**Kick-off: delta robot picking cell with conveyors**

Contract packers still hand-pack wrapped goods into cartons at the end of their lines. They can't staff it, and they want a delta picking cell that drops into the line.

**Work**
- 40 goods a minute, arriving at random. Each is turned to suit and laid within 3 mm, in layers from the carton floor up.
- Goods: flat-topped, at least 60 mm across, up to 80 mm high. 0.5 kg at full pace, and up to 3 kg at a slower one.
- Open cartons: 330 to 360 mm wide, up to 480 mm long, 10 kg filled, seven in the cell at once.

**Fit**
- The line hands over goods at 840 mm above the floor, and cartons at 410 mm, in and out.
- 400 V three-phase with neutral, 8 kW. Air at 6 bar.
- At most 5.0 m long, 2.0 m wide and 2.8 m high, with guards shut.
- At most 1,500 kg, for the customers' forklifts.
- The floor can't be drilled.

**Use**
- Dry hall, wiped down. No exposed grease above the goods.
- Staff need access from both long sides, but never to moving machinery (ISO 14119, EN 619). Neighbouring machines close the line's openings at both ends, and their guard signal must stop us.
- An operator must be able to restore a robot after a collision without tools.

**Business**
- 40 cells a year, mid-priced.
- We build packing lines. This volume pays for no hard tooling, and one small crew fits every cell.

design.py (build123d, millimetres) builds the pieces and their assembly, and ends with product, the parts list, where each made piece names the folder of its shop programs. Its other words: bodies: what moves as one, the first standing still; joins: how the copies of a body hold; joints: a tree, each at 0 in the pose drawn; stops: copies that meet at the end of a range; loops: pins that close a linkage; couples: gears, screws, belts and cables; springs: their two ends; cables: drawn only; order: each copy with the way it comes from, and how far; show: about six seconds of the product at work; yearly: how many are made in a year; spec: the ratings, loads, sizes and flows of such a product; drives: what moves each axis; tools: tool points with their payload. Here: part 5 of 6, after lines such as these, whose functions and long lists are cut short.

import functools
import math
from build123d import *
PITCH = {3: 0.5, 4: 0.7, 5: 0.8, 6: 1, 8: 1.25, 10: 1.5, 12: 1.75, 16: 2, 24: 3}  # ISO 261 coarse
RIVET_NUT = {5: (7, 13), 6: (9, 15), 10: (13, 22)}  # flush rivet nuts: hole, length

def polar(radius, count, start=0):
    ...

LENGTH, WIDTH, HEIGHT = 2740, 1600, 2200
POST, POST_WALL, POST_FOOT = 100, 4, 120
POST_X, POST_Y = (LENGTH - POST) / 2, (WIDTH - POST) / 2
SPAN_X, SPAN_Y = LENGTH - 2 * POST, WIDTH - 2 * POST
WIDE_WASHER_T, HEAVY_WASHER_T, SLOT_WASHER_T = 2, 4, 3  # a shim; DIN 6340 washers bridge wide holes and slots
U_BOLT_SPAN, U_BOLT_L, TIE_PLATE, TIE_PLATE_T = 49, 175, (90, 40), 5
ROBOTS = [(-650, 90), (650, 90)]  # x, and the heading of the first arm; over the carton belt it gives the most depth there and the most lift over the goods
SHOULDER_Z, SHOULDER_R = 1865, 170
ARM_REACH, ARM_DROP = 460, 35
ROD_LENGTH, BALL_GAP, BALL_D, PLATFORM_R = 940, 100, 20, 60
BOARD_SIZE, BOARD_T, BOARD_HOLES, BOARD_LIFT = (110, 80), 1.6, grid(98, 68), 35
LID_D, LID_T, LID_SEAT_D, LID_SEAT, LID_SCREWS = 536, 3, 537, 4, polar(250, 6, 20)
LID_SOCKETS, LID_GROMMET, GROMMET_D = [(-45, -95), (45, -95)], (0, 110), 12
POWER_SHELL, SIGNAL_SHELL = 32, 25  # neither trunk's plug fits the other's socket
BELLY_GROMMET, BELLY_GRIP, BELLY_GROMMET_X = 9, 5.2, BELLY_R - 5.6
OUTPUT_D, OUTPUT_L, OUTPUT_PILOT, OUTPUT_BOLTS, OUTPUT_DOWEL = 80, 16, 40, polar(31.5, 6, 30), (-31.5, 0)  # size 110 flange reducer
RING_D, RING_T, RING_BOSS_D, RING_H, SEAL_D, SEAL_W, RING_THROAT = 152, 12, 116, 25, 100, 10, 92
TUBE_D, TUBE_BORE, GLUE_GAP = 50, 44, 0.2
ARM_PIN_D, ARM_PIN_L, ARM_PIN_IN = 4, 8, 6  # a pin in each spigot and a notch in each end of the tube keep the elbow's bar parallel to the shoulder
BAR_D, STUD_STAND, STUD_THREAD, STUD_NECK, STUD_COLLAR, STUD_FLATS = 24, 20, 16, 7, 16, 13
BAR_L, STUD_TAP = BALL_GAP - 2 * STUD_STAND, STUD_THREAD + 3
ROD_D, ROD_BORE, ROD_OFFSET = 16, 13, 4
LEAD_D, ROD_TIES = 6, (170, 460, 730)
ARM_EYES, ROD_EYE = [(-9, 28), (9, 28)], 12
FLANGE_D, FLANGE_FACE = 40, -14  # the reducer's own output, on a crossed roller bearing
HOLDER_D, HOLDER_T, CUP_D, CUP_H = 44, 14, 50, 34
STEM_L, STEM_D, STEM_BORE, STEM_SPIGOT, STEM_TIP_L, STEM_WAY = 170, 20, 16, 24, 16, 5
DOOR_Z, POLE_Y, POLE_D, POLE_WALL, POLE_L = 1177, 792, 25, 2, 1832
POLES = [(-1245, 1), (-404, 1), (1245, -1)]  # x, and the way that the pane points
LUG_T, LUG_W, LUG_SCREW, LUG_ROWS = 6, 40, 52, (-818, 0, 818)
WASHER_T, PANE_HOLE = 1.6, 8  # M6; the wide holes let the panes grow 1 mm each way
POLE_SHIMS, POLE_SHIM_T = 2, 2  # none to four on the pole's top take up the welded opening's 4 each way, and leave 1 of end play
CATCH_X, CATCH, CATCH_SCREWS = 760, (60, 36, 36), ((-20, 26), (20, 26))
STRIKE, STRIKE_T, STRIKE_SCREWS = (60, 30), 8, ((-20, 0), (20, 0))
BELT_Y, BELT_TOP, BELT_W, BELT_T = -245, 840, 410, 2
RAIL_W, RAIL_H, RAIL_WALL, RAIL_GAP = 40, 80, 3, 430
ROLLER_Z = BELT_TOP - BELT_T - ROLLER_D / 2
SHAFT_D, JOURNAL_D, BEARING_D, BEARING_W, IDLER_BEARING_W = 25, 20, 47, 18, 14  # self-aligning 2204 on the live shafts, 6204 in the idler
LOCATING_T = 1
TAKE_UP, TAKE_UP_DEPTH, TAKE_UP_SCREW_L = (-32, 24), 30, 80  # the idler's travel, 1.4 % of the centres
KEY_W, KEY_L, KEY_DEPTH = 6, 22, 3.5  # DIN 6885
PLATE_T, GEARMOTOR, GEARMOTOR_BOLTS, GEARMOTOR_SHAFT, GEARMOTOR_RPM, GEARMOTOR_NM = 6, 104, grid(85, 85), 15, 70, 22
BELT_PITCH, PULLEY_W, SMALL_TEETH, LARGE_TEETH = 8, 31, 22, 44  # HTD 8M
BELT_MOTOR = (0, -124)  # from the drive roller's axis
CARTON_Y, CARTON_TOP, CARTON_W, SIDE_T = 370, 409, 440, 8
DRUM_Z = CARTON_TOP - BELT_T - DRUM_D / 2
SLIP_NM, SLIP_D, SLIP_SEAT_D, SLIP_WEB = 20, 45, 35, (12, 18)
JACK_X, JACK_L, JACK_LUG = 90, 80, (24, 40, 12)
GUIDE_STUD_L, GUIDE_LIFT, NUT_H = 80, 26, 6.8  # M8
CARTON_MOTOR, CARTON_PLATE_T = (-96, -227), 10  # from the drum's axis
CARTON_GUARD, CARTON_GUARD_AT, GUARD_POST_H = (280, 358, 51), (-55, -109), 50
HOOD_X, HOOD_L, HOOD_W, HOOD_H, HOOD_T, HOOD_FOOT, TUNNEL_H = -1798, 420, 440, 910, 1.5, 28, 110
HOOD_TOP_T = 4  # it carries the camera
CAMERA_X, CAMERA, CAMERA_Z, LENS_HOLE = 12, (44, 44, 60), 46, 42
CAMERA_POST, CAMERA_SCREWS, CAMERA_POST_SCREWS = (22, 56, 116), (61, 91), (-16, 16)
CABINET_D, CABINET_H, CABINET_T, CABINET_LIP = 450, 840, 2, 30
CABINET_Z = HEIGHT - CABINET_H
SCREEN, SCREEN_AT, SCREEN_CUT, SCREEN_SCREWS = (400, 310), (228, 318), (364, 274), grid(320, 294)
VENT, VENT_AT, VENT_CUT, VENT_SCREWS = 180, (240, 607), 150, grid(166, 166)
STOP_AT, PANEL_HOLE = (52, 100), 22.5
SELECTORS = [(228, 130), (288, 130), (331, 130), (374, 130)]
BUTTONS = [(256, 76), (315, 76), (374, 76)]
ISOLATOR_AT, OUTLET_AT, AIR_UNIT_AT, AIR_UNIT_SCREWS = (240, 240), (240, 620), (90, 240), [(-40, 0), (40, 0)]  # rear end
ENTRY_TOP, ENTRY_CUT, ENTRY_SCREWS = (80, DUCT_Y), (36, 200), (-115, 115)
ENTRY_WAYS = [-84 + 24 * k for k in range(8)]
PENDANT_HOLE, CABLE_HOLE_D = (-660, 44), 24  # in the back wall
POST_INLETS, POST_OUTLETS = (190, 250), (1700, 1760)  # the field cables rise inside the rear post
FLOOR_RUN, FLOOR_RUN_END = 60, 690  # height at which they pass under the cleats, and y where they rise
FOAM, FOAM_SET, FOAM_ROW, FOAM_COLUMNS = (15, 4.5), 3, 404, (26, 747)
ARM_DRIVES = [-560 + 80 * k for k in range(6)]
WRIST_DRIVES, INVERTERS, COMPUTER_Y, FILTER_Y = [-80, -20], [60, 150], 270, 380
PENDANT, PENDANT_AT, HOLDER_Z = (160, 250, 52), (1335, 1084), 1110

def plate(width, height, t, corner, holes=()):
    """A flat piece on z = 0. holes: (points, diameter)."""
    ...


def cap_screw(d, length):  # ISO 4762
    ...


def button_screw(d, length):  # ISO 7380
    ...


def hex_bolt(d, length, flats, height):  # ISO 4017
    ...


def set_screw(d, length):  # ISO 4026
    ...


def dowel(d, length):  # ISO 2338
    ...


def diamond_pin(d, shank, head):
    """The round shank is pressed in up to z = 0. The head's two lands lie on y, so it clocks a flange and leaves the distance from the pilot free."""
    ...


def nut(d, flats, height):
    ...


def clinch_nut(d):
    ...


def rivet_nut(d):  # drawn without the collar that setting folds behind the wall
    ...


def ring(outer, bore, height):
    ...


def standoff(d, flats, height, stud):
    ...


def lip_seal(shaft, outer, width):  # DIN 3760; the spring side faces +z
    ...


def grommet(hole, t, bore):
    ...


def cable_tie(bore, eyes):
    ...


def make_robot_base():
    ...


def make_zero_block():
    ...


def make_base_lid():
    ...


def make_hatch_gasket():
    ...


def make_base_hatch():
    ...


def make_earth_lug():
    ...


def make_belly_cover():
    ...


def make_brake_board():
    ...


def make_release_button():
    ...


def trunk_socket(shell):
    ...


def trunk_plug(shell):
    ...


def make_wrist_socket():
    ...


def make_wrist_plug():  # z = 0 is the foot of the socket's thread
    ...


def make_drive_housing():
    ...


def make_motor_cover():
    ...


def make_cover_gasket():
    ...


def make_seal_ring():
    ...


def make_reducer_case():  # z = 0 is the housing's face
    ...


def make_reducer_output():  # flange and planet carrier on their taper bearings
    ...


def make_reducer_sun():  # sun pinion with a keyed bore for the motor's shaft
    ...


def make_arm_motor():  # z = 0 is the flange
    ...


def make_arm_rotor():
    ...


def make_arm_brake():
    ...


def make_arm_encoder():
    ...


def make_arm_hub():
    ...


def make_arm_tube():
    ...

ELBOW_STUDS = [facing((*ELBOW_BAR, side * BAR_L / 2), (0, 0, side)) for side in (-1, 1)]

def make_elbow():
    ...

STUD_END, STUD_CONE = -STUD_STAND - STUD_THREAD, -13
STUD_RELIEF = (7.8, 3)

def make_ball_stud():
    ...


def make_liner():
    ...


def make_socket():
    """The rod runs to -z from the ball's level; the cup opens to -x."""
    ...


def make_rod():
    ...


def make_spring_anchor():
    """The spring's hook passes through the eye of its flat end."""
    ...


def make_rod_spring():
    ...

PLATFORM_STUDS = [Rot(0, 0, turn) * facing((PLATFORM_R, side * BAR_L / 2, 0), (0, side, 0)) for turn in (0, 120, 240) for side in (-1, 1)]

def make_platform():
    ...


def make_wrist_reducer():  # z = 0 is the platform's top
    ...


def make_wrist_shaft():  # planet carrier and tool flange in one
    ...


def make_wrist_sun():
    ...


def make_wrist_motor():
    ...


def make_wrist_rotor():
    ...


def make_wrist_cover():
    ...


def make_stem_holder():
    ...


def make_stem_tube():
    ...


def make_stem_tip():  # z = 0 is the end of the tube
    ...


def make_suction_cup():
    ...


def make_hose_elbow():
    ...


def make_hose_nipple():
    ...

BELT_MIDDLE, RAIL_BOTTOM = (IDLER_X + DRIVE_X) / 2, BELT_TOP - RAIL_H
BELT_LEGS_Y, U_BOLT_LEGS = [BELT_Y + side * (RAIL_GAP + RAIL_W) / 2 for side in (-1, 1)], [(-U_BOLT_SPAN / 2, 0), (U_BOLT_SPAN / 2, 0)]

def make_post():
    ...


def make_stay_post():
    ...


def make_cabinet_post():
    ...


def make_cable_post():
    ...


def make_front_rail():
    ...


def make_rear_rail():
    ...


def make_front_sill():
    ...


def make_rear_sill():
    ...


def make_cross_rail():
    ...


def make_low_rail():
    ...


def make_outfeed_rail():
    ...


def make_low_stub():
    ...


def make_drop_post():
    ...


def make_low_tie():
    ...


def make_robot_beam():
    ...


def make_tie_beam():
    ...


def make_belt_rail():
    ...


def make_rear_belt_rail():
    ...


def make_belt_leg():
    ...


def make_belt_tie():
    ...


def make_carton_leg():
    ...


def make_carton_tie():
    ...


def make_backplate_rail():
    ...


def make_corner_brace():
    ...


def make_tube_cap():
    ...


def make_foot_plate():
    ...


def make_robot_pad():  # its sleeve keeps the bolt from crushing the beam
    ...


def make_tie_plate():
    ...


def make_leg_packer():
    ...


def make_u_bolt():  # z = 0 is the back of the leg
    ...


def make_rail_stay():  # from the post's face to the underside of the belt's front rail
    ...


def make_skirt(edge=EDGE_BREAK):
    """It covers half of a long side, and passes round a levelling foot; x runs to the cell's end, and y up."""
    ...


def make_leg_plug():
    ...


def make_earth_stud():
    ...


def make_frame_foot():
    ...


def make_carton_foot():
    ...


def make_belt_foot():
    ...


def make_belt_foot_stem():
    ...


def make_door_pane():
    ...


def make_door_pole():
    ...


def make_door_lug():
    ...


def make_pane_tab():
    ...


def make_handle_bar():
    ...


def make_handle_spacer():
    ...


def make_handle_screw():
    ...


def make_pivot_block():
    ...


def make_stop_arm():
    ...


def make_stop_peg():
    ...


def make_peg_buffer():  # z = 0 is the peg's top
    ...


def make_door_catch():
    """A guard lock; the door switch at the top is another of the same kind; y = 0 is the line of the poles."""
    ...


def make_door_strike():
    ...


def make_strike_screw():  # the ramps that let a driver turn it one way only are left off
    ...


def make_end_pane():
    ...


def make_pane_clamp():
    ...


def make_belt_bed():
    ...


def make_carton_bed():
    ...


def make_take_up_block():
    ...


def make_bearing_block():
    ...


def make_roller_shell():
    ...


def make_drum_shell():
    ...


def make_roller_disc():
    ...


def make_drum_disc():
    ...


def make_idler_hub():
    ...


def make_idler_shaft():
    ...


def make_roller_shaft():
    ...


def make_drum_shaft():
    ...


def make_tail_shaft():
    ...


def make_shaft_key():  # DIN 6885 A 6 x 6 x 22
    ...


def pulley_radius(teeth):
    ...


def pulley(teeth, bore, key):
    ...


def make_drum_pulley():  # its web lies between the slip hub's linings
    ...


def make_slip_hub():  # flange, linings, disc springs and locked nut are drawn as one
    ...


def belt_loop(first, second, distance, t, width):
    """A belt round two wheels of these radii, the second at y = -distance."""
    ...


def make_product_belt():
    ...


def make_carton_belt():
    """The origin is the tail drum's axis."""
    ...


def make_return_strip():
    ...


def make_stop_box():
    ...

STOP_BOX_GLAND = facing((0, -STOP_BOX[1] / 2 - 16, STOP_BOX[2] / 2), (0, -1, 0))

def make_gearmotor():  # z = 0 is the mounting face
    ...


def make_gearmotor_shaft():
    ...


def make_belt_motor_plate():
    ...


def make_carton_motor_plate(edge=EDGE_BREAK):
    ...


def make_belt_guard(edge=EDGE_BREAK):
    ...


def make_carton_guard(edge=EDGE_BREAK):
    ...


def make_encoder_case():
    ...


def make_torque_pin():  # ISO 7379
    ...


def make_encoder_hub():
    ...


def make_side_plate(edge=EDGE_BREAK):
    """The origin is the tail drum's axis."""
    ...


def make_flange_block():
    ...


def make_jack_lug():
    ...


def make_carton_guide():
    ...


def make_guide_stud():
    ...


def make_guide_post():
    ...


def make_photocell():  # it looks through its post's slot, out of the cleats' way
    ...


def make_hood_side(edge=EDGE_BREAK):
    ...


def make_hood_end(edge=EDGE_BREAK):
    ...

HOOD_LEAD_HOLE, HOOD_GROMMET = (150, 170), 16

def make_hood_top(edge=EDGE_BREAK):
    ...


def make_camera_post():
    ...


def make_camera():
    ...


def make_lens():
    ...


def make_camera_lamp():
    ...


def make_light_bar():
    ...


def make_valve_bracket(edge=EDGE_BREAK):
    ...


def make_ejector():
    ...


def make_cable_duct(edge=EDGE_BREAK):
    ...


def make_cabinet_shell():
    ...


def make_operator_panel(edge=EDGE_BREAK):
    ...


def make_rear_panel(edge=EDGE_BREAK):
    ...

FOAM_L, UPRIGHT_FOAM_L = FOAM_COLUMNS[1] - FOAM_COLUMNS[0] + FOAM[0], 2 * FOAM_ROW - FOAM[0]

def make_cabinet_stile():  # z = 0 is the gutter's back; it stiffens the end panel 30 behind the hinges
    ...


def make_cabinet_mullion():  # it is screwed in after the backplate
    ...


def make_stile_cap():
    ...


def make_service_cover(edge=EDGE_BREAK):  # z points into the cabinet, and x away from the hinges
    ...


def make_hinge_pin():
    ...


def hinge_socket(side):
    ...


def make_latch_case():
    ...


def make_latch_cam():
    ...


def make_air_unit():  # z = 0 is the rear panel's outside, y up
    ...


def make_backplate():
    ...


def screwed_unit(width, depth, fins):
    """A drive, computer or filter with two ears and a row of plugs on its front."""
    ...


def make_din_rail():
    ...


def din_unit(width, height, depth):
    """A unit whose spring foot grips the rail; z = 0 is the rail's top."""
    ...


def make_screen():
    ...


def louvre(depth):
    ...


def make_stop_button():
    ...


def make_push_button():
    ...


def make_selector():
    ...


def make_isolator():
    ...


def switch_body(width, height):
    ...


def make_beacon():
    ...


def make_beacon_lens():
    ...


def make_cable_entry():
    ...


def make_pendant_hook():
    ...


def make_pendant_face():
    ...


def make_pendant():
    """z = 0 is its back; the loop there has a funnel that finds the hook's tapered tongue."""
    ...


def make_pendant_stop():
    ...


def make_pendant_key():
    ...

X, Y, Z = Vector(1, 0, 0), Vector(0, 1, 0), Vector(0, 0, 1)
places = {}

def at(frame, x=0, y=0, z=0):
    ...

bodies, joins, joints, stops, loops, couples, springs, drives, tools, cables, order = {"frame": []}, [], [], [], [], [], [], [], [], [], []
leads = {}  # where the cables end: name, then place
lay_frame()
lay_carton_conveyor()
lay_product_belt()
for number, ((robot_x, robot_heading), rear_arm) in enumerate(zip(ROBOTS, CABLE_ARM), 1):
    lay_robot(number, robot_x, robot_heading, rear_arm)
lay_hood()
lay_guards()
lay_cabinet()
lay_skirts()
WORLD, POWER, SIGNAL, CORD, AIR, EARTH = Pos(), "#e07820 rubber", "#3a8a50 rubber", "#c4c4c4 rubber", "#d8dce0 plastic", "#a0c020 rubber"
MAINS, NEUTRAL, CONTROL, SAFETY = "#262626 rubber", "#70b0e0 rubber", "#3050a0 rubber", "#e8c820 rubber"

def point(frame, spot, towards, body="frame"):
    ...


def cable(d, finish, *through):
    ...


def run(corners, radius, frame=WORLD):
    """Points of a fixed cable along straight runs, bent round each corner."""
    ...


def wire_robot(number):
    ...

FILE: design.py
def wire_cabinet():
    front, rear, pendant, beacon, air = leads["cabinet"]

    def port(piece, k=0, across=0, up=0):
        """A terminal on the front of a unit of the backplate."""
        return Vector(at(places[piece][k], across, up, FRONTS[piece]))

    def link(d, finish, a, b):
        loop = LENGTH / 2 + 262 + 8 * (len(cables) % 6)
        cable(d, finish, *run([a, (loop, a.Y, a.Z), (loop, b.Y, b.Z), b], 3.2 * d))

    def to_port(corners, b):
        return [*corners, (Vector(corners[-1]).X, b.Y, b.Z), b]

    def chain(d, finish, start, units, up):
        """From a terminal to the first unit, and on from each to the next."""
        for piece, k in units:
            link(d, finish, start, port(piece, k, 8, up))
            start = port(piece, k, -8, up)

    terminals = iter(range(-120, 130, 10))
    computer, field, relay, fuses = port("Vision computer"), port("Field module"), port("Safety relay"), port("Fuse module", 0, 0, -12)
    pendant_terminal, air_terminal, line_guard_terminal = (port("Terminal row", 0, next(terminals)) for _ in range(3))
    motors = [(piece, k) for piece in ("Arm servo drive", "Wrist servo drive", "Inverter") for k in range(len(places[piece]))]
    *branches, supply_branch = [("Branch breaker", k) for k in range(len(places["Branch breaker"]))]
    wrist_branches = [("Wrist breaker", k) for k in range(len(WRIST_DRIVES))]
    branches[len(ARM_DRIVES):len(ARM_DRIVES)] = wrist_branches
    for branch, (piece, k) in zip(branches, motors):
        link(7, POWER, port(piece, k, 0, -55), port("Terminal row", 0, next(terminals)))
        link(7, MAINS, port(*branch, 0, 14), port(piece, k, 0, 55))
    for a, b in zip(motors, motors[1:]):
        link(4, SIGNAL, port(*a), port(*b))
    link(4, SIGNAL, port("Controller"), port("Arm servo drive"))
    link(4, SIGNAL, port("Inverter", 1), computer)
    for a, b in ((port("Breaker"), port("Mains filter", 0, 0, -55)), (port("Mains filter", 0, 0, 55), port("Contactor")), (port("Contactor", 0, -8, -12), port("Contactor", 1, 8, -12)),
                 (port("Breaker", 0, 0, -12), port(*supply_branch, 0, -14))):
        link(10, MAINS, a, b)
    chain(10, MAINS, port("Contactor", 1, 0, 12), branches[::-1], -14)
    for a, b in ((port("Breaker", 0, 27, -12), port("Mains filter", 0, 8, -66)), (port("Mains filter", 0, 8, 66), port("Contactor", 0, 21, 12)), (port("Contactor", 0, 21, -12), port("Contactor", 1, 21, -12)),
                 *[(port(*branch, 10, 14), port("Wrist servo drive", k, 8, 66)) for k, branch in enumerate(wrist_branches)]):
        link(4, NEUTRAL, a, b)
    chain(4, NEUTRAL, port("Contactor", 1, 21, 12), wrist_branches[::-1], -2)
    link(7, MAINS, port(*supply_branch, 0, 14), port("Power supply"))
    link(7, CONTROL, port("Power supply", 0, 20), port("Buffer module", 0, -12))
    link(7, CONTROL, port("Buffer module", 0, 12), port("Fuse module", 0, 0, 12))
    link(4, SIGNAL, port("Controller", 0, -20, 12), port("Motion monitor", 0, 0, 12))
    for b in (port("Controller", 0, 40), field, relay, port("Safety relay", 0, 0, -12), port("Motion monitor", 0, 0, -12), port("Vision computer", 0, 0, -55), port("Terminal row", 0, next(terminals))):
        link(4, CONTROL, fuses, b)
    for robot in range(len(ROBOTS)):
        chain(4, CONTROL, fuses, [("Wrist servo drive", robot), *[("Arm servo drive", 3 * robot + k) for k in (2, 1, 0)]], -12)
    chain(4, SAFETY, relay, motors, 12)  # safe torque off
    for b in (port("Contactor", 0, 0, 12), port("Contactor", 1), port("Controller", 0, 20, 12), port("Motion monitor"), pendant_terminal, line_guard_terminal, air_terminal):
        link(4, SAFETY, relay, b)
    link(4, SIGNAL, pendant_terminal, port("Controller", 0, 0, -12))
    for b in (port("Controller", 0, -40), port("Terminal row", 0, next(terminals)), air_terminal):
        link(4, CONTROL, field, b)
    wall, aisle = LENGTH / 2, LENGTH / 2 + 330
    controls = [*[(spot, 46, relay) for spot in (STOP_AT, SELECTORS[0], BUTTONS[2])], *[(spot, 46, field) for spot in SELECTORS[1:] + BUTTONS[:2]]]
    for spot, depth, end in [*controls, (SCREEN_AT, 42, computer), ((VENT_AT[0] + 70, VENT_AT[1]), 58, port("Fuse module"))]:
        start = Vector(at(front, *spot, -depth))
        cable(4, CORD, *run(to_port([start, start + Y * 60, (aisle, start.Y + 130, start.Z)], end), 13))
    foot = Vector(at(beacon, z=-16))
    cable(4, CORD, *run(to_port([foot, foot - Z * 50, (aisle, foot.Y + 100, foot.Z - 50)], field), 13))
    switch, mains = Vector(at(rear, *ISOLATOR_AT, CABINET_T + 46)), Vector(wall + ENTRY_TOP[0], ENTRY_TOP[1] + ENTRY_WAYS[7], HEIGHT + 10)
    cable(13, MAINS, *run([mains, mains - Z * 90, (switch.X, mains.Y, mains.Z - 90), (switch.X, mains.Y, switch.Z + 10), switch + Z * 10], 42))
    cable(10, MAINS, *run(to_port([switch - Z * 10, switch - Vector(0, 60, 10), (aisle, 600, switch.Z - 10)], port("Breaker", 0, 0, 12)), 32))
    cable(4, NEUTRAL, *run(to_port([switch - Z * 24, switch - Vector(0, 60, 24), (aisle, 600, switch.Z - 24)], port("Breaker", 0, 27, 12)), 13))
    cable(4, EARTH, *run(to_port([mains - Y * 5, mains - Vector(0, 5, 70), (aisle, mains.Y - 5, mains.Z - 70)], port("Terminal row", 0, 125)), 13))
    valve, gland = Vector(at(air, 0, 22, 14)), Vector(mains.X, ENTRY_TOP[1] + ENTRY_WAYS[6], HEIGHT + 50)
    cable(5, CORD, *run(to_port([valve, (valve.X, valve.Y, gland.Z), (valve.X + 20, gland.Y + 60, gland.Z), gland, gland - Z * 110, (aisle, gland.Y, gland.Z - 110)], air_terminal), 16))

    def climb(k, start, end):
        """A field cable's way to the rear post, up inside it, and out into the cabinet; it crosses under the carton conveyor near the floor."""
        (dy, dz), last = (polar(5.5, 5) if k % 2 else polar(4.6, 3))[k // 2], Vector(start[-1])
        x, y, low, high, inside = wall + 80 + 12 * k, POST_Y + dy, POST_INLETS[k % 2] + dz, POST_OUTLETS[k % 2] + dz, POST_X - 38 + 7 * k
        across = [(x, last.Y, low)] if last.Y > CARTON_Y else [*[(x, last.Y, FLOOR_RUN)] * (last.Z > FLOOR_RUN), (x, FLOOR_RUN_END, FLOOR_RUN), (x, FLOOR_RUN_END, low)]
        return to_port([*start, (x, last.Y, last.Z), *across, (x, y, low), (inside, y, low), (inside, y, high), (aisle, y, high)], end)

    roof, eye, lights = leads["hood"]
    camera, rail_y = Vector(at(eye, 0, CAMERA[1] / 2, 30)), BELT_Y + RAIL_GAP / 2 + RAIL_W + 8
    behind = HOOD_X + HOOD_L / 2 + 8
    belt_box, carton_box = (Vector(at(leads[f"{name} motor"], -77, 0, -130)) for name in ("belt", "carton"))
    belt_pulse, carton_pulse, photocell = Vector(at(leads["belt encoder"], z=44)), Vector(at(leads["carton encoder"], z=44)), Vector(at(leads["photocell"], -11, 0, 6))
    fields = [(6, [camera, camera + Y * 40, (behind, camera.Y + 120, camera.Z - 60), (behind, camera.Y + 120, BELT_TOP + 140), (behind, rail_y, BELT_TOP + 40), (behind, rail_y, ROLLER_Z)], port("Vision computer", 0, 0, 55)),
              (5, [belt_pulse, belt_pulse + Y * 25, (belt_pulse.X - 90, rail_y + 50, RAIL_BOTTOM - 8), (belt_pulse.X - 260, rail_y + 50, RAIL_BOTTOM - 8)], port("Terminal row", 0, next(terminals))),
              (8, [belt_box], port("Terminal row", 0, next(terminals))),
              (5, [carton_pulse, carton_pulse + Y * 25, (carton_pulse.X - 200, 650, DRUM_Z)], port("Terminal row", 0, next(terminals))),
              (8, [carton_box, carton_box - X * 50, (carton_box.X - 120, carton_box.Y, FLOOR_RUN)], port("Terminal row", 0, next(terminals))),
              (4, [photocell, photocell + X * 40, (photocell.X + 120, 645, photocell.Z)], port("Terminal row", 0, next(terminals)))]
    for k, (d, start, end) in enumerate(fields):
        cable(d, CORD, *run(climb(k, start, end), 3.2 * d))
    stop = (leads["stop box"] * STOP_BOX_GLAND).position
    cable(5, CORD, *run(climb(9, [stop, stop - Z * 30], relay), 16))
    shell, post, carton, belt = (Vector(at(leads[f"{name} earth"], z=16)) for name in ("cabinet", "post", "carton", "belt"))
    cable(4, EARTH, *run(to_port([shell], port("Terminal row", 0, 115, -12)), 13))
    cable(4, EARTH, *run(climb(7, [post, post + Vector(60, 40, 0)], port("Terminal row", 0, 105, -12)), 13))
    for door in ("cabinet door 1", "cabinet door 2"):
        stud = leads[f"{door} earth"]
        slack = Vector(at(stud, z=90)) - Z * 220
        cable(4, EARTH, point(stud, (0, 0, 16), Z, door), *run([slack, (slack.X, slack.Y, shell.Z + 30), (shell.X, shell.Y - 60, shell.Z + 30), shell], 13))
    cable(4, EARTH, *run([post, post + Vector(50, -30, 0), carton + Y * 40, carton], 13))
    cable(4, EARTH, *run([belt, belt + Y * 30, (belt.X, 30, FLOOR_RUN), (belt.X, FLOOR_RUN_END, FLOOR_RUN), (belt.X, FLOOR_RUN_END, post.Z - 20), post], 13))
    for light, dx in zip(lights, (-3, 3)):
        end, hole = Vector(at(light, 0, 0, 22)), Vector(at(roof, HOOD_LEAD_HOLE[0] + dx, HOOD_LEAD_HOLE[1]))
        cable(4, "#262626 rubber", *run([end, (end.X, BELT_Y + 15 * dx, end.Z), (hole.X, hole.Y, end.Z + 300), hole + Z * 22, (camera.X + 8, camera.Y + 30, camera.Z - 10), camera + Vector(8, 0, -10)], 13))
    catches, switches = ([Vector(at(pair[k], 0, STRIKE_T - LUG_T / 2 + CATCH[1], 12)) for pair in leads["locks"]] for k in (0, 1))
    lane, hole = SPAN_Y / 2 + 12, Vector(wall, PENDANT_HOLE[0], CABINET_Z + PENDANT_HOLE[1])
    for locks in (catches, switches):
        for a, b in ((5, 4), (4, 3), (0, 1), (1, 2)):
            p, q = locks[a] + X * 8 * (b - a), locks[b] - X * 8 * (b - a)
            cable(5, CORD, *run([p, (p.X, math.copysign(lane, p.Y), p.Z), (q.X, math.copysign(lane, q.Y), q.Z), q], 16))
    p, q = switches[3] - X * 8, switches[0] - X * 8
    cable(5, CORD, *run([p, (p.X, lane - 10, p.Z), (0, lane - 10, p.Z), (0, 10 - lane, p.Z), (q.X, 10 - lane, p.Z), q], 16))
    p, q = catches[5] + X * 8, switches[5] + X * 8
    cable(5, CORD, *run([p, (p.X, lane - 20, p.Z), (wall - 40, lane - 20, p.Z), (wall - 40, lane - 20, q.Z), (q.X, lane - 20, q.Z), q], 16))
    inward = lambda dy, dz=0: [(wall - 40, hole.Y + dy, hole.Z + dz), (aisle, hole.Y + dy, hole.Z + dz)]
    for p, dz in ((switches[2] + X * 8, 3), (catches[2] + X * 8, -3)):
        cable(5, CORD, *run(to_port([p, (p.X, 20 - lane, p.Z), (wall - 40, 20 - lane, p.Z), *inward(-5, dz)], relay), 16))
    cable(4, CORD, point(pendant, (-PENDANT[0] / 2, 100, 22), (-1, -1, 0)), point(pendant, (-PENDANT[0] / 2 - 30, 0, 22), -Y), point(pendant, (-PENDANT[0] / 2, -100, 22), (1, -1, 0)))  # hand strap
    cord, gap = Vector(at(pendant, -PENDANT[0] / 2 + 8, -PENDANT[1] / 2 + 4, 20)), (POLES[2][0] + POLE_D / 2 + SPAN_X / 2) / 2
    cable(7, "#262626 rubber", *run(to_port([cord, cord + Vector(-24, 0, -60), (gap, -WIDTH / 2 - 26, cord.Z - 120), (gap, 10 - SPAN_Y / 2, cord.Z - 120), (wall - 40, hole.Y + 4, cord.Z - 120), *inward(4)], pendant_terminal), 22))


FRONTS = {"Arm servo drive": 185, "Wrist servo drive": 145, "Inverter": 150, "Vision computer": 210, "Mains filter": 120, "Branch breaker": 70, "Wrist breaker": 70, "Motion monitor": 115, "Buffer module": 125,
          "Controller": 90, "Field module": 72, "Safety relay": 115, "Power supply": 125, "Fuse module": 95, "Contactor": 96, "Breaker": 70, "Terminal row": 48}  # how far each unit's terminals stand out
for number in range(1, len(ROBOTS) + 1):
    wire_robot(number)
wire_cabinet()


def placed(name, piece):
    return [spot * piece for spot in places[name]]


if __name__ == "__main__":
    assembly = Compound(children=[
        *placed("Post", make_post()),  # Post
        *placed("Stay post", make_stay_post()),  # Stay post
        *placed("Cabinet post", make_cabinet_post()),  # Cabinet post
        *placed("Cable post", make_cable_post()),  # Cable post
        *placed("Front rail", make_front_rail()),  # Front rail
        *placed("Rear rail", make_rear_rail()),  # Rear rail
        *placed("Front sill", make_front_sill()),  # Front sill
        *placed("Rear sill", make_rear_sill()),  # Rear sill
        *placed("Cross rail", make_cross_rail()),  # Cross rail
        *placed("Low rail", make_low_rail()),  # Low rail
        *placed("Outfeed rail", make_outfeed_rail()),  # Outfeed rail
        *placed("Low stub", make_low_stub()),  # Low stub
        *placed("Drop post", make_drop_post()),  # Drop post
        *placed("Low tie", make_low_tie()),  # Low tie
        *placed("Robot beam", make_robot_beam()),  # Robot beam
        *placed("Tie beam", make_tie_beam()),  # Tie beam
        *placed("Corner brace", make_corner_brace()),  # Corner brace
        *placed("Tube cap", make_tube_cap()),  # Tube cap
        *placed("Foot plate", make_foot_plate()),  # Foot plate
        *placed("Robot pad", make_robot_pad()),  # Robot pad
        *placed("Pane tab", make_pane_tab()),  # Pane tab
        *placed("Stop peg", make_stop_peg()),  # Stop peg
        *placed("Rail stay", make_rail_stay()),  # Rail stay
        *placed("Tie plate", make_tie_plate()),  # Tie plate
        *placed("Leg packer", make_leg_packer()),  # Leg packer
        *placed("Belt rail", make_belt_rail()),  # Belt rail
        *placed("Rear belt rail", make_rear_belt_rail()),  # Rear belt rail
        *placed("Belt leg", make_belt_leg()),  # Belt leg
        *placed("Belt tie", make_belt_tie()),  # Belt tie
        *placed("Carton leg", make_carton_leg()),  # Carton leg
        *placed("Carton tie", make_carton_tie()),  # Carton tie
        *placed("Leg plug", make_leg_plug()),  # Leg plug

        *placed("Side plate", make_side_plate()),  # Side plate
        *placed("Guide post", make_guide_post()),  # Guide post
        *placed("Jack lug", make_jack_lug()),  # Jack lug
        *placed("Return strip", make_return_strip()),  # Return strip
        *placed("Belt motor plate", make_belt_motor_plate()),  # Belt motor plate
        *placed("Carton motor plate", make_carton_motor_plate()),  # Carton motor plate
        *placed("Belt bed", make_belt_bed()),  # Belt bed
        *placed("Carton bed", make_carton_bed()),  # Carton bed
        *placed("Pendant hook", make_pendant_hook()),  # Pendant hook
        *placed("Belt guard", make_belt_guard()),  # Belt guard
        *placed("Carton guard", make_carton_guard()),  # Carton guard
        *placed("Skirt", make_skirt()),  # Skirt
        *placed("Valve bracket", make_valve_bracket()),  # Valve bracket
        *placed("Cable duct", make_cable_duct()),  # Cable duct
        *placed("Cabinet shell", make_cabinet_shell()),  # Cabinet shell
        *placed("Operator panel", make_operator_panel()),  # Operator panel
        *placed("Rear panel", make_rear_panel()),  # Rear panel
        *placed("Cabinet stile", make_cabinet_stile()),  # Cabinet stile
        *placed("Cabinet mullion", make_cabinet_mullion()),  # Cabinet mullion
        *placed("Stile cap", make_stile_cap()),  # Stile cap
        *placed("Service cover", make_service_cover()),  # Service cover
        *placed("Backplate rail", make_backplate_rail()),  # Backplate rail
        *placed("Backplate", make_backplate()),  # Backplate
        *placed("Hood side", make_hood_side()),  # Hood side
        *placed("Hood end", make_hood_end()),  # Hood end
        *placed("Hood top", make_hood_top()),  # Hood top
        *placed("Carton guide", make_carton_guide()),  # Carton guide
        *placed("Camera post", make_camera_post()),  # Camera post
        *placed("Roller shell", make_roller_shell()),  # Roller shell
        *placed("Drum shell", make_drum_shell()),  # Drum shell
        *placed("Roller disc", make_roller_disc()),  # Roller disc
        *placed("Drum disc", make_drum_disc()),  # Drum disc
        *placed("Idler hub", make_idler_hub()),  # Idler hub
        *placed("Idler shaft", make_idler_shaft()),  # Idler shaft
        *placed("Roller shaft", make_roller_shaft()),  # Roller shaft
        *placed("Drum shaft", make_drum_shaft()),  # Drum shaft
        *placed("Tail shaft", make_tail_shaft()),  # Tail shaft
        *placed("Take-up block", make_take_up_block()),  # Take-up block
        *placed("Bearing block", make_bearing_block()),  # Bearing block
        *placed("Flange block", make_flange_block()),  # Flange block
        *placed("Handle bar", make_handle_bar()),  # Handle bar
        *placed("Handle spacer", make_handle_spacer()),  # Handle spacer
        *placed("Socket", make_socket()),  # Socket
        *placed("Door pane", make_door_pane()),  # Door pane
        *placed("End pane", make_end_pane()),  # End pane
        *placed("Pane clamp", make_pane_clamp()),  # Pane clamp
        *placed("Door pole", make_door_pole()),  # Door pole
        *placed("Door lug", make_door_lug()),  # Door lug
        *placed("Stop arm", make_stop_arm()),  # Stop arm
        *placed("Pivot block", make_pivot_block()),  # Pivot block
        *placed("Liner", make_liner()),  # Liner
        *placed("Robot base", make_robot_base()),  # Robot base
        *placed("Drive housing", make_drive_housing()),  # Drive housing
        *placed("Motor cover", make_motor_cover()),  # Motor cover
        *placed("Elbow", make_elbow()),  # Elbow
        *placed("Seal ring", make_seal_ring()),  # Seal ring
        *placed("Arm hub", make_arm_hub()),  # Arm hub
        *placed("Zero block", make_zero_block()),  # Zero block
        *placed("Base lid", make_base_lid()),  # Base lid
        *placed("Base hatch", make_base_hatch()),  # Base hatch
        *placed("Hatch gasket", make_hatch_gasket()),  # Hatch gasket
        *placed("Belly cover", make_belly_cover()),  # Belly cover
        *placed("Wrist cover", make_wrist_cover()),  # Wrist cover
        *placed("Cover gasket", make_cover_gasket()),  # Cover gasket
        *placed("Brake board", make_brake_board()),  # Brake board
        *placed("Ball stud", make_ball_stud()),  # Ball stud
        *placed("Rod spring", make_rod_spring()),  # Rod spring
        *placed("Platform", make_platform()),  # Platform
        *placed("Stem holder", make_stem_holder()),  # Stem holder
        *placed("Stem tip", make_stem_tip()),  # Stem tip
        *placed("Ring screw", cap_screw(5, 30)),  # Ring screw
        *placed("Motor screw", cap_screw(6, 20)),  # Motor screw
        *placed("Cover screw", cap_screw(5, 20)),  # Cover screw
        *placed("Hub screw", cap_screw(6, 35)),  # Hub screw
        *placed("Drive bolt", cap_screw(8, 25)),  # Drive bolt
        *placed("Wrist screw", cap_screw(4, 12)),  # Wrist screw
        *placed("Tool screw", cap_screw(5, 16)),  # Tool screw
        *placed("Mounting bolt", cap_screw(12, 110)),  # Mounting bolt
        *placed("Belly screw", cap_screw(5, 25)),  # Belly screw
        *placed("Ejector screw", cap_screw(4, 30)),  # Ejector screw
        *placed("Plate screw", cap_screw(8, 20)),  # Plate screw
        *placed("Camera screw", cap_screw(4, 20)),  # Camera screw
        *placed("Cabinet bolt", cap_screw(10, 25)),  # Cabinet bolt
        *placed("Catch screw", cap_screw(5, 50)),  # Catch screw
        *placed("Pivot screw", cap_screw(6, 35)),  # Pivot screw
        *placed("Board screw", button_screw(4, 8)),  # Board screw
        *placed("Unit screw", button_screw(4, 8)),  # Unit screw
        *placed("Lid screw", button_screw(5, 12)),  # Lid screw
        *placed("Sheet screw", button_screw(6, 16)),  # Sheet screw
        *placed("Hood screw", button_screw(5, 16)),  # Hood screw
        *placed("Guard screw", button_screw(5, 8)),  # Guard screw
        *placed("Side screw", button_screw(8, 16)),  # Side screw
        *placed("Block screw", button_screw(6, 12)),  # Block screw
        *placed("Flange screw", button_screw(8, 30)),  # Flange screw
        *placed("Guide screw", button_screw(6, 16)),  # Guide screw
        *placed("Light screw", button_screw(4, 8)),  # Light screw
        *placed("Entry screw", button_screw(5, 16)),  # Entry screw
        *placed("Pane screw", button_screw(6, 16)),  # Pane screw
        *placed("Stay screw", button_screw(6, 20)),  # Stay screw
        *placed("Clamp screw", button_screw(6, 25)),  # Clamp screw
        *placed("Hub set screw", set_screw(5, 8)),  # Hub set screw
        *placed("Drive dowel", dowel(8, 20)),  # Drive dowel
        *placed("Base dowel", diamond_pin(8, 10, 10)),  # Base dowel
        *placed("Hub dowel", diamond_pin(6, 8, 6)),  # Hub dowel
        *placed("Arm pin", dowel(ARM_PIN_D, ARM_PIN_L)),  # Arm pin
        *placed("Jack screw", hex_bolt(8, JACK_L, 13, 5.3)),  # Jack screw
        *placed("Jack nut", nut(8, 13, 4)),  # Jack nut
        *placed("Carton bolt", hex_bolt(8, 55, 13, 5.3)),  # Carton bolt
        *placed("Guide nut", nut(8, 13, NUT_H)),  # Guide nut
        *placed("Guide washer", ring(23, 8.4, HEAVY_WASHER_T)),  # Guide washer
        *placed("Ejector nut", nut(4, 7, 3.2)),  # Ejector nut
        *placed("Clinch nut", clinch_nut(5)),  # Clinch nut
        *placed("Backplate nut", clinch_nut(4)),  # Backplate nut
        *placed("Pivot washer", ring(12, 6.4, WASHER_T)),  # Pivot washer
        *placed("Beacon nut", nut(16, 24, 8)),  # Beacon nut
        *placed("Bearing inner ring", ring(28.6, JOURNAL_D, IDLER_BEARING_W)),  # Bearing inner ring
        *placed("Bearing outer ring", ring(BEARING_D, 28.7, IDLER_BEARING_W)),  # Bearing outer ring
        *placed("Shaft bearing inner ring", ring(28.6, JOURNAL_D, BEARING_W)),  # Shaft bearing inner ring
        *placed("Shaft bearing outer ring", ring(BEARING_D, 28.7, BEARING_W)),  # Shaft bearing outer ring
        *placed("Locating ring", ring(BEARING_D - 0.1, 37, LOCATING_T)),  # Locating ring
        *placed("Pole shim", ring(POLE_D, 18, POLE_SHIM_T)),  # Pole shim
        *placed("Tension screw", cap_screw(8, TAKE_UP_SCREW_L)),  # Tension screw
        *placed("Pane washer", ring(18, 6.4, WASHER_T)),  # Pane washer
        *placed("Wide washer", ring(24, 8.4, WIDE_WASHER_T)),  # Wide washer
        *placed("Cabinet washer", ring(28, 10.5, HEAVY_WASHER_T)),  # Cabinet washer
        *placed("Heavy washer", ring(23, 8.4, HEAVY_WASHER_T)),  # Heavy washer
        *placed("Slot washer", ring(17, 6.4, SLOT_WASHER_T)),  # Slot washer
        *placed("U-bolt", make_u_bolt()),  # U-bolt
        *placed("Guide stud", make_guide_stud()),  # Guide stud
        *placed("Peg buffer", make_peg_buffer()),  # Peg buffer
        *placed("Earth stud", make_earth_stud()),  # Earth stud
        *placed("Rivet nut M5", rivet_nut(5)),  # Rivet nut M5
        *placed("Rivet nut M6", rivet_nut(6)),  # Rivet nut M6
        *placed("Rivet nut M10", rivet_nut(10)),  # Rivet nut M10
        *placed("Frame foot nut", nut(24, 36, 24)),  # Frame foot nut
        *placed("Leg foot nut", nut(16, 24, 16)),  # Leg foot nut
        *placed("Frame foot", make_frame_foot()),  # Frame foot
        *placed("Carton foot", make_carton_foot()),  # Carton foot
        *placed("Belt foot", make_belt_foot()),  # Belt foot
        *placed("Belt foot stem", make_belt_foot_stem()),  # Belt foot stem
        *placed("Reducer case", make_reducer_case()),  # Reducer case
        *placed("Reducer output", make_reducer_output()),  # Reducer output
        *placed("Reducer sun", make_reducer_sun()),  # Reducer sun
        *placed("Arm motor", make_arm_motor()),  # Arm motor
        *placed("Arm rotor", make_arm_rotor()),  # Arm rotor
        *placed("Arm brake", make_arm_brake()),  # Arm brake
        *placed("Arm encoder", make_arm_encoder()),  # Arm encoder
        *placed("Shoulder seal", lip_seal(OUTPUT_D, SEAL_D, SEAL_W)),  # Shoulder seal
        *placed("Tool dowel", diamond_pin(5, 6, 4)),  # Tool dowel
        *placed("Arm tube", make_arm_tube()),  # Arm tube
        *placed("Rod", make_rod()),  # Rod
        *placed("Stem tube", make_stem_tube()),  # Stem tube
        *placed("Spring anchor", make_spring_anchor()),  # Spring anchor
        *placed("Wrist reducer", make_wrist_reducer()),  # Wrist reducer
        *placed("Wrist shaft", make_wrist_shaft()),  # Wrist shaft
        *placed("Wrist sun", make_wrist_sun()),  # Wrist sun
        *placed("Wrist motor", make_wrist_motor()),  # Wrist motor
        *placed("Wrist rotor", make_wrist_rotor()),  # Wrist rotor
        *placed("Suction cup", make_suction_cup()),  # Suction cup
        *placed("Hose nipple", make_hose_nipple()),  # Hose nipple
        *placed("Hose elbow", make_hose_elbow()),  # Hose elbow
        *placed("Wrist socket", make_wrist_socket()),  # Wrist socket
        *placed("Wrist plug", make_wrist_plug()),  # Wrist plug
        *placed("Release button", make_release_button()),  # Release button
        *placed("Button nut", nut(12, 15, 3)),  # Button nut
        *placed("Board standoff", standoff(4, 7, BOARD_LIFT, 8)),  # Board standoff
        *placed("Guard standoff", standoff(5, 8, GUARD_POST_H, 6)),  # Guard standoff
        *placed("Earth lug", make_earth_lug()),  # Earth lug
        *placed("Grommet", grommet(GROMMET_D, LID_T, LEAD_D)),  # Grommet
        *placed("Belly grommet", grommet(BELLY_GROMMET, BELLY_GRIP, LEAD_D)),  # Belly grommet
        *placed("Hood grommet", grommet(HOOD_GROMMET, HOOD_TOP_T, 11)),  # Hood grommet
        *placed("Wall grommet", grommet(CABLE_HOLE_D, CABINET_T, 18)),  # Wall grommet
        *placed("Post grommet", grommet(CABLE_HOLE_D, POST_WALL, 19)),  # Post grommet
        *placed("Arm tie", cable_tie(TUBE_D, ARM_EYES)),  # Arm tie
        *placed("Rod tie", cable_tie(ROD_D, [(ROD_EYE, 0)])),  # Rod tie
        *placed("Trunk socket", trunk_socket(POWER_SHELL)),  # Trunk socket
        *placed("Socket nut", nut(POWER_SHELL, 38, 5)),  # Socket nut
        *placed("Trunk plug", trunk_plug(POWER_SHELL)),  # Trunk plug
        *placed("Signal socket", trunk_socket(SIGNAL_SHELL)),  # Signal socket
        *placed("Signal nut", nut(SIGNAL_SHELL, 30, 5)),  # Signal nut
        *placed("Signal plug", trunk_plug(SIGNAL_SHELL)),  # Signal plug
        *placed("Ejector", make_ejector()),  # Ejector
        *placed("Shaft key", make_shaft_key()),  # Shaft key
        *placed("Roller pulley", pulley(SMALL_TEETH, JOURNAL_D, KEY_W)),  # Roller pulley
        *placed("Drum pulley", make_drum_pulley()),  # Drum pulley
        *placed("Slip hub", make_slip_hub()),  # Slip hub
        *placed("Motor pulley", pulley(SMALL_TEETH, GEARMOTOR_SHAFT, 5)),  # Motor pulley
        *placed("Belt timing belt", belt_loop(pulley_radius(SMALL_TEETH), pulley_radius(SMALL_TEETH), math.hypot(*BELT_MOTOR), 2.5, 20)),  # Belt timing belt
        *placed("Carton timing belt", belt_loop(pulley_radius(LARGE_TEETH), pulley_radius(SMALL_TEETH), math.hypot(*CARTON_MOTOR), 2.5, 20)),  # Carton timing belt
        *placed("Product belt", make_product_belt()),  # Product belt
        *placed("Carton belt", make_carton_belt()),  # Carton belt
        *placed("Gearmotor", make_gearmotor()),  # Gearmotor
        *placed("Gearmotor shaft", make_gearmotor_shaft()),  # Gearmotor shaft
        *placed("Encoder case", make_encoder_case()),  # Encoder case
        *placed("Encoder hub", make_encoder_hub()),  # Encoder hub
        *placed("Torque pin", make_torque_pin()),  # Torque pin
        *placed("Photocell", make_photocell()),  # Photocell
        *placed("Light bar", make_light_bar()),  # Light bar
        *placed("Camera", make_camera()),  # Camera
        *placed("Lens", make_lens()),  # Lens
        *placed("Camera lamp", make_camera_lamp()),  # Camera lamp
        *placed("Touchscreen", make_screen()),  # Touchscreen
        *placed("Filter fan", louvre(60)),  # Filter fan
        *placed("Outlet filter", louvre(18)),  # Outlet filter
        *placed("Stop collar", ring(80, PANEL_HOLE, 1.5)),  # Stop collar
        *placed("Stop button", make_stop_button()),  # Stop button
        *placed("Stop box", make_stop_box()),  # Stop box
        *placed("Selector", make_selector()),  # Selector
        *placed("Isolator", make_isolator()),  # Isolator
        *placed("Start button", make_push_button()),  # Start button
        *placed("Halt button", make_push_button()),  # Halt button
        *placed("Reset button", make_push_button()),  # Reset button
        *placed("Contact block", switch_body(30, 42)),  # Contact block
        *placed("Main switch", switch_body(56, 68)),  # Main switch
        *placed("Beacon", make_beacon()),  # Beacon
        *placed("Beacon lens", make_beacon_lens()),  # Beacon lens
        *placed("Cable entry", make_cable_entry()),  # Cable entry
        *placed("Hinge pin", make_hinge_pin()),  # Hinge pin
        *placed("Left hinge socket", hinge_socket(-1)),  # Left hinge socket
        *placed("Right hinge socket", hinge_socket(1)),  # Right hinge socket
        *placed("Latch case", make_latch_case()),  # Latch case
        *placed("Latch cam", make_latch_cam()),  # Latch cam
        *placed("Door foam", plate(FOAM_L, *FOAM, 0)),  # Door foam
        *placed("Upright foam", plate(FOAM[0], UPRIGHT_FOAM_L, FOAM[1], 0)),  # Upright foam
        *placed("Arm servo drive", screwed_unit(66, 175, 8)),  # Arm servo drive
        *placed("Wrist servo drive", screwed_unit(44, 135, 6)),  # Wrist servo drive
        *placed("Inverter", screwed_unit(74, 140, 5)),  # Inverter
        *placed("Vision computer", screwed_unit(110, 200, 12)),  # Vision computer
        *placed("Mains filter", screwed_unit(70, 110, 1)),  # Mains filter
        *placed("Air unit", make_air_unit()),  # Air unit
        *placed("DIN rail", make_din_rail()),  # DIN rail
        *placed("Controller", din_unit(150, 100, 90)),  # Controller
        *placed("Field module", din_unit(100, 100, 72)),  # Field module
        *placed("Safety relay", din_unit(45, 100, 115)),  # Safety relay
        *placed("Power supply", din_unit(90, 125, 125)),  # Power supply
        *placed("Fuse module", din_unit(45, 90, 95)),  # Fuse module
        *placed("Contactor", din_unit(56, 86, 96)),  # Contactor
        *placed("Breaker", din_unit(72, 86, 70)),  # Breaker
        *placed("Branch breaker", din_unit(54, 86, 70)),  # Branch breaker
        *placed("Wrist breaker", din_unit(36, 86, 70)),  # Wrist breaker
        *placed("Motion monitor", din_unit(68, 100, 115)),  # Motion monitor
        *placed("Buffer module", din_unit(64, 125, 125)),  # Buffer module
        *placed("Terminal row", din_unit(260, 66, 48)),  # Terminal row
        *placed("Pendant", make_pendant()),  # Pendant
        *placed("Pendant face", make_pendant_face()),  # Pendant face
        *placed("Pendant run key", plate(11, 12, 1.5, 2)),  # Pendant run key
        *placed("Pendant hold key", plate(11, 12, 1.5, 2)),  # Pendant hold key
        *placed("Pendant screen", plate(131, 183, 2, 3)),  # Pendant screen
        *placed("Pendant stop", make_pendant_stop()),  # Pendant stop
        *placed("Pendant collar", ring(42, 18, 1.5)),  # Pendant collar
        *placed("Pendant key", make_pendant_key()),  # Pendant key
        *placed("Handle screw", make_handle_screw()),  # Handle screw
        *placed("Door strike", make_door_strike()),  # Door strike
        *placed("Strike screw", make_strike_screw()),  # Strike screw
        *placed("Door catch", make_door_catch()),  # Door catch
        *placed("Door switch", make_door_catch()),  # Door switch
    ])


S235, DC01, SS, AL, A356, POM = "mild steel S235", "steel DC01", "stainless steel 304", "aluminium 6061-T6", "aluminium A356", "acetal (POM)"
WHITE, ROBOT_WHITE, GREY, DARK, BLACK = "#e2e2e0 paint", "#f6f6f4 paint", "#c8c8c6 paint", "#4a4a48 paint", "#262626 paint"
FOOT, BELT, BRIGHT_AL, BLACK_AL = "#505050 paint", "#3c3c3c rubber", "anodised aluminium", "#242424 paint"
ARM_SERVO = "AC servo motor 400 V 1 kW, 80 frame, 3.18 N m, with 24 V spring brake and safety-rated absolute encoder"
ARM_REDUCER = "planetary reducer size 110, 31:1, flange output on taper bearings"
WRIST_SERVO = "AC servo motor 230 V 100 W, 40 frame, 0.32 N m, with absolute encoder and one hybrid socket"
WRIST_REDUCER = "planetary reducer size 47, 15:1, flange output on a crossed roller bearing, 40 N m tilting"
GEARMOTOR_NAME = "three-phase geared motor 400 V 200 W, 70 rpm, 22 N m"
TRACKING_ENCODER = "hollow-shaft incremental encoder 58 mm with a slotted torque arm, bore 20, 24 V"
SLIP_PULLEY = f"timing pulley HTD 8M-20, 44 teeth, on a friction torque limiter set to {SLIP_NM} N m, bore 20, keyway"
PAD_FOOT = "levelling foot M16, base 84, 400 kg"
GUARD_LOCK = "magnetic guard lock 24 V 4 W, 500 N monitored hold, 30 N when off, RFID-coded, two channels"
SHAFT_BEARING, LATCH_NAME = "sealed self-aligning ball bearing 2204-2RS, 20 x 47 x 18", "lockable cam latch with a wing handle and a friction brake"
U_BOLT_THREADS = [{"male": True, "d": 8, "pitch": PITCH[8], "from": [x, 0, U_BOLT_L], "to": [x, 0, U_BOLT_L - 50]} for x, _ in U_BOLT_LEGS]
BEACON_NAME, PENDANT_NAME = "signal beacon 24 V 3 W on a folding stem", "teach pendant 24 V with stop button and enabling switch"
CAMERA_THREADS = [{"male": False, "d": 4, "pitch": PITCH[4], "from": [CAMERA[0] / 2, 0, z - CAMERA_Z], "to": [CAMERA[0] / 2 - 8, 0, z - CAMERA_Z]} for z in CAMERA_SCREWS]


def made(folder, material, finish, **more):
    return {"folder": folder, "material": material, "finish": finish, **more}


def unit(name, material, finish, grams, **more):
    return {"bought": name, "material": material, "finish": finish, "grams": grams, **more}


def male(d, start, end, pitch=None):
    return {"male": True, "d": d, "pitch": pitch or PITCH[d], "from": [0, 0, start], "to": [0, 0, end]}


def female(d, points, start, end, pitch=None):
    return [{"male": False, "d": d, "pitch": pitch or PITCH[d], "from": [x, y, start], "to": [x, y, end]} for x, y in points]


def tap(spot, d, depth):
    return {"male": False, "d": d, "pitch": PITCH[d], "from": at(spot), "to": at(spot, z=-depth)}


def reach(number, x, y, z):
    """The three shoulder angles that put a robot's cup at this point of the cell."""
    robot_x, heading = ROBOTS[number - 1]
    upper, rest, angles = math.hypot(ARM_REACH, ARM_DROP), math.atan2(ARM_DROP, ARM_REACH), {}
    for k, letter in enumerate("ABC"):
        p = Vector(x - robot_x, y, z - FLANGE_FACE + HOLDER_T + STEM_L + CUP_H - SHOULDER_Z).rotate(Axis.Z, -heading - 120 * k)
        out, down = p.X + PLATFORM_R - SHOULDER_R, -p.Z
        span = math.hypot(out, down)
        angles[f"arm {number}{letter}"] = round(math.degrees(math.atan2(down, out) - math.acos((upper**2 + span**2 + p.Y**2 - ROD_LENGTH**2) / (2 * upper * span)) - rest), 1)
    return angles


# The robots work in turn: one picks from the belt while the other sets its item down in a carton. Both reach
# down to the carton's floor; here the first lays the lower six layers, and the second the upper ones
ITEM_H, CARTON_FLOOR, LOWER_LAYERS = 30, CARTON_TOP + 5, 6
PICK, OVER_BELT, OVER_CARTON = (BELT_Y, BELT_TOP + ITEM_H), (BELT_Y, BELT_TOP + 120), (CARTON_Y - 90, BELT_TOP + 110)
SET_DOWN = [(CARTON_Y + 60, CARTON_FLOOR + ITEM_H), (CARTON_Y, CARTON_FLOOR + (LOWER_LAYERS + 1) * ITEM_H)]
CYCLES = [[(OVER_BELT, -160, 0), (PICK, -100, -90), (OVER_BELT, -60, -90), (OVER_CARTON, 60, 90), (goal, 80, 100), (OVER_CARTON, 60, 0)] for goal in SET_DOWN]
show = []
for beat in range(12):
    move = {"belt roller": 150 * (beat + 1), "carton roller": 45 * (beat + 1)}
    for number, ((robot_x, _), cycle) in enumerate(zip(ROBOTS, CYCLES), 1):
        (y, z), ahead, twist = cycle[(beat + 3 * (number - 1)) % len(cycle)]
        move |= reach(number, robot_x + ahead, y, z) | {f"wrist {number}": twist}
    show.append({"move": move, "seconds": 0.5})

product = {
    "name": "Twin delta picking cell with conveyors",
    "yearly": 40,
    "pieces": {
        "Post": made("post", S235, WHITE),
        "Stay post": made("stay_post", S235, WHITE),
        "Cabinet post": made("cabinet_post", S235, WHITE),
        "Cable post": made("cable_post", S235, WHITE),
        "Front rail": made("front_rail", S235, WHITE),
        "Rear rail": made("rear_rail", S235, WHITE),
        "Front sill": made("front_sill", S235, WHITE),
        "Rear sill": made("rear_sill", S235, WHITE),
        "Cross rail": made("cross_rail", S235, WHITE),
        "Low rail": made("low_rail", S235, WHITE),
        "Outfeed rail": made("outfeed_rail", S235, WHITE),
        "Low stub": made("low_stub", S235, WHITE),
        "Drop post": made("drop_post", S235, WHITE),
        "Low tie": made("low_tie", S235, WHITE),
        "Robot beam": made("robot_beam", S235, WHITE),
        "Tie beam": made("tie_beam", S235, WHITE),
        "Corner brace": made("corner_brace", S235, WHITE),
        "Tube cap": made("tube_cap", S235, WHITE),
        "Foot plate": made("foot_plate", S235, WHITE),
        "Robot pad": made("robot_pad", S235, WHITE),
        "Pane tab": made("pane_tab", S235, WHITE),
        "Stop peg": made("stop_peg", S235, WHITE),
        "Rail stay": made("rail_stay", S235, WHITE),
        "Tie plate": made("tie_plate", S235, WHITE),
        "Leg packer": made("leg_packer", S235, WHITE),
        "Belt rail": made("belt_rail", S235, WHITE),
        "Rear belt rail": made("rear_belt_rail", S235, WHITE),
        "Belt leg": made("belt_leg", S235, WHITE),
        "Belt tie": made("belt_tie", S235, WHITE),
        "Carton leg": made("carton_leg", S235, WHITE),
        "Carton tie": made("carton_tie", S235, WHITE),
        "Leg plug": made("leg_plug", S235, WHITE),
        "Side plate": made("side_plate", S235, WHITE),
        "Guide post": made("guide_post", S235, WHITE),
        "Jack lug": made("jack_lug", S235, WHITE),
        "Return strip": made("return_strip", S235, WHITE),
        "Belt motor plate": made("belt_motor_plate", S235, WHITE),
        "Carton motor plate": made("carton_motor_plate", S235, WHITE),
        "Belt bed": made("belt_bed", DC01, WHITE),
        "Carton bed": made("carton_bed", DC01, WHITE),
        "Pendant hook": made("pendant_hook", DC01, WHITE),
        "Belt guard": made("belt_guard", DC01, WHITE),
        "Carton guard": made("carton_guard", DC01, WHITE),
        "Skirt": made("skirt", DC01, WHITE),
        "Valve bracket": made("valve_bracket", DC01, WHITE),
        "Cable duct": made("cable_duct", DC01, WHITE),
        "Cabinet shell": made("cabinet_shell", DC01, GREY),
        "Operator panel": made("operator_panel", DC01, GREY),
        "Rear panel": made("rear_panel", DC01, GREY),
        "Cabinet stile": made("cabinet_stile", DC01, GREY),
        "Cabinet mullion": made("cabinet_mullion", DC01, GREY),
        "Stile cap": made("stile_cap", S235, GREY),
        "Service cover": made("service_cover", DC01, GREY),
        "Backplate rail": made("backplate_rail", S235, GREY),
        "Backplate": made("backplate", "galvanised steel DX51D", "zinc steel"),
        "Hood side": made("hood_side", DC01, DARK),
        "Hood end": made("hood_end", DC01, DARK),
        "Hood top": made("hood_top", S235, DARK),
        "Carton guide": made("carton_guide", S235, WHITE),
        "Camera post": made("camera_post", AL, BLACK_AL),
        "Roller shell": made("roller_shell", S235, "zinc steel"),
        "Drum shell": made("drum_shell", S235, "zinc steel"),
        "Roller disc": made("roller_disc", S235, "zinc steel"),
        "Drum disc": made("drum_disc", S235, "zinc steel"),
        "Idler hub": made("idler_hub", S235, "zinc steel"),
        "Idler shaft": made("idler_shaft", S235, "zinc steel"),
        "Roller shaft": made("roller_shaft", S235, "zinc steel"),
        "Drum shaft": made("drum_shaft", S235, "zinc steel"),
        "Tail shaft": made("tail_shaft", S235, "zinc steel"),
        "Take-up block": made("take_up_block", AL, BRIGHT_AL),
        "Bearing block": made("bearing_block", AL, BRIGHT_AL),
        "Flange block": made("flange_block", AL, BRIGHT_AL),
        "Handle bar": made("handle_bar", AL, BRIGHT_AL),
        "Handle spacer": made("handle_spacer", AL, BRIGHT_AL),
        "Socket": made("socket", AL, BRIGHT_AL),
        "Door pane": made("door_pane", "PC", "clear"),
        "End pane": made("end_pane", "PC", "clear"),
        "Pane clamp": made("pane_clamp", S235, DARK),
        "Door pole": made("door_pole", SS, "stainless steel"),
        "Door lug": made("door_lug", SS, "stainless steel"),
        "Stop arm": made("stop_arm", SS, "stainless steel"),
        "Pivot block": made("pivot_block", POM, "white plastic"),
        "Liner": made("liner", POM, "white plastic"),
        "Robot base": made("robot_base", A356, ROBOT_WHITE),
        "Drive housing": made("drive_housing", A356, ROBOT_WHITE),
        "Motor cover": made("motor_cover", A356, ROBOT_WHITE),
        "Elbow": made("elbow", A356, ROBOT_WHITE, threads=[tap(spot, 10, STUD_TAP) for spot in ELBOW_STUDS]),
        "Seal ring": made("seal_ring", AL, ROBOT_WHITE),
        "Arm hub": made("arm_hub", AL, ROBOT_WHITE),
        "Zero block": made("zero_block", AL, ROBOT_WHITE),
        "Base lid": made("base_lid", "aluminium 5052-H32", ROBOT_WHITE),
        "Base hatch": made("base_hatch", "aluminium 5052-H32", ROBOT_WHITE),
        "Hatch gasket": made("hatch_gasket", "foam", "#d8d8d8 rubber"),
        "Belly cover": made("belly_cover", A356, ROBOT_WHITE),
        "Wrist cover": made("wrist_cover", "PA12", "#2a2a2a plastic"),
        "Cover gasket": made("cover_gasket", "rubber NBR", "#d8d8d8 rubber"),
        "Brake board": made("brake_board", "FR4", "green plastic"),
        "Ball stud": made("ball_stud", "stainless steel 420", "stainless steel", threads=[male(10, -STUD_STAND - STUD_RELIEF[1], STUD_END)]),
        "Rod spring": made("rod_spring", SS, "stainless steel"),
        "Platform": made("platform", AL, BLACK_AL, threads=[tap(spot, 10, STUD_TAP) for spot in PLATFORM_STUDS]),
        "Stem holder": made("stem_holder", AL, BLACK_AL),
        "Stem tip": made("stem_tip", AL, BLACK_AL),
        "Ring screw": {"bought": "ISO4762 M5x30"},
        "Motor screw": {"bought": "ISO4762 M6x20"},
        "Cover screw": {"bought": "ISO4762 M5x20"},
        "Hub screw": {"bought": "ISO4762 M6x35"},
        "Drive bolt": {"bought": "ISO4762 M8x25"},
        "Wrist screw": {"bought": "ISO4762 M4x12"},
        "Tool screw": {"bought": "ISO4762 M5x16"},
        "Mounting bolt": {"bought": "ISO4762 M12x110"},
        "Belly screw": {"bought": "ISO4762 M5x25"},
        "Ejector screw": {"bought": "ISO4762 M4x30"},
        "Plate screw": {"bought": "ISO4762 M8x20"},
        "Camera screw": {"bought": "ISO4762 M4x20"},
        "Cabinet bolt": {"bought": "ISO4762 M10x25"},
        "Catch screw": {"bought": "ISO4762 M5x50"},
        "Pivot screw": {"bought": "ISO4762 M6x35"},
        "Board screw": {"bought": "ISO7380 M4x8"},
        "Unit screw": {"bought": "ISO7380 M4x8"},
        "Lid screw": {"bought": "ISO7380 M5x12"},
        "Sheet screw": {"bought": "ISO7380 M6x16"},
        "Hood screw": {"bought": "ISO7380 M5x16"},
        "Guard screw": {"bought": "ISO7380 M5x8"},
        "Side screw": {"bought": "ISO7380 M8x16"},
        "Block screw": {"bought": "ISO7380 M6x12"},
        "Flange screw": {"bought": "ISO7380 M8x30", "finish": "blackened steel"},
        "Guide screw": {"bought": "ISO7380 M6x16"},
        "Light screw": {"bought": "ISO7380 M4x8", "finish": "blackened steel"},
        "Entry screw": {"bought": "ISO7380 M5x16"},
        "Pane screw": {"bought": "ISO7380 M6x16"},
        "Stay screw": {"bought": "ISO7380 M6x20"},
        "Clamp screw": {"bought": "ISO7380 M6x25"},
        "Hub set screw": {"bought": "ISO4026 M5x8"},
        "Drive dowel": {"bought": "ISO2338 8x20"},
        "Base dowel": unit("hardened diamond locating pin 8 x 20, shank m6, head f7 and 10 long", "steel", "bright steel", 6),
        "Hub dowel": unit("hardened diamond locating pin 6 x 14, shank m6, head f7 and 6 long", "steel", "bright steel", 2.5),
        "Arm pin": {"bought": "ISO2338 4x8"},
        "Jack screw": {"bought": "ISO4017 M8x80"},
        "Jack nut": {"bought": "ISO4035 M8"},
        "Carton bolt": {"bought": "ISO4017 M8x55"},
        "Guide nut": {"bought": "ISO4032 M8"},
        "Guide washer": unit("hardened washer DIN 6340 M8, 23 across, for the guides", "steel", "zinc steel", 11),
        "Ejector nut": {"bought": "ISO4032 M4"},
        "Clinch nut": {"bought": "CLINCH M5"},
        "Backplate nut": {"bought": "CLINCH M4"},
        "Pivot washer": {"bought": "ISO7089 M6"},
        "Beacon nut": {"bought": "ISO4035 M16"},
        "Bearing inner ring": {"bought": "BEARING 6204"},
        "Bearing outer ring": {"bought": "BEARING 6204"},
        "Shaft bearing inner ring": unit(SHAFT_BEARING, "steel", "bright steel", 45),
        "Shaft bearing outer ring": unit(SHAFT_BEARING, "steel", "bright steel", 95),
        "Locating ring": unit("shim ring DIN 988, 37 x 47 x 1", "steel", "bright steel", 5),
        "Pole shim": unit("support ring DIN 988, 18 x 25 x 2", "stainless steel 304", "stainless steel", 3.7),
        "Tension screw": unit("socket cap screw M8 x 80, threaded to the head", "steel", "zinc steel", 33, threads=[male(8, 0, -TAKE_UP_SCREW_L)]),
        "Pane washer": unit("large washer ISO 7093 M6, 18 across", "stainless steel 304", "stainless steel", 2.8),
        "Wide washer": unit("large washer ISO 7093 M8, 24 across", "steel", "zinc steel", 6.2),
        "Cabinet washer": unit("hardened washer DIN 6340 M10, 28 across", "steel", "zinc steel", 17),
        "Heavy washer": unit("hardened washer DIN 6340 M8, 23 across", "steel", "zinc steel", 11),
        "Slot washer": unit("hardened washer DIN 6340 M6, 17 across", "steel", "zinc steel", 4.6),
        "U-bolt": unit("square U-bolt M8 for 40 tube, legs 175", "steel", "zinc steel", 155, threads=U_BOLT_THREADS),
        "Guide stud": unit("weld stud M8 x 80", "steel", "zinc steel", 27, threads=[male(8, GUIDE_STUD_L, 0)]),
        "Peg buffer": unit("rubber buffer cap for a 14 mm peg", "rubber", "#d8d8d8 rubber", 3),
        "Earth stud": unit("weld stud M6 with nuts, toothed washer and ring terminals", "steel", "zinc steel", 9),
        "Rivet nut M5": unit("knurled rivet nut M5, flush head, for walls of 3 to 5.5", "steel", "zinc steel", 1.5, threads=[*female(5, [(0, 0)], 1.25 * 5 - RIVET_NUT[5][1], -RIVET_NUT[5][1])]),
        "Rivet nut M6": unit("knurled rivet nut M6, flush head, for walls of 3 to 5.5", "steel", "zinc steel", 3.4, threads=[*female(6, [(0, 0)], 1.25 * 6 - RIVET_NUT[6][1], -RIVET_NUT[6][1])]),
        "Rivet nut M10": unit("knurled rivet nut M10, flush head, for walls of 3 to 5.5", "steel", "zinc steel", 6.8, threads=[*female(10, [(0, 0)], 1.25 * 10 - RIVET_NUT[10][1], -RIVET_NUT[10][1])]),
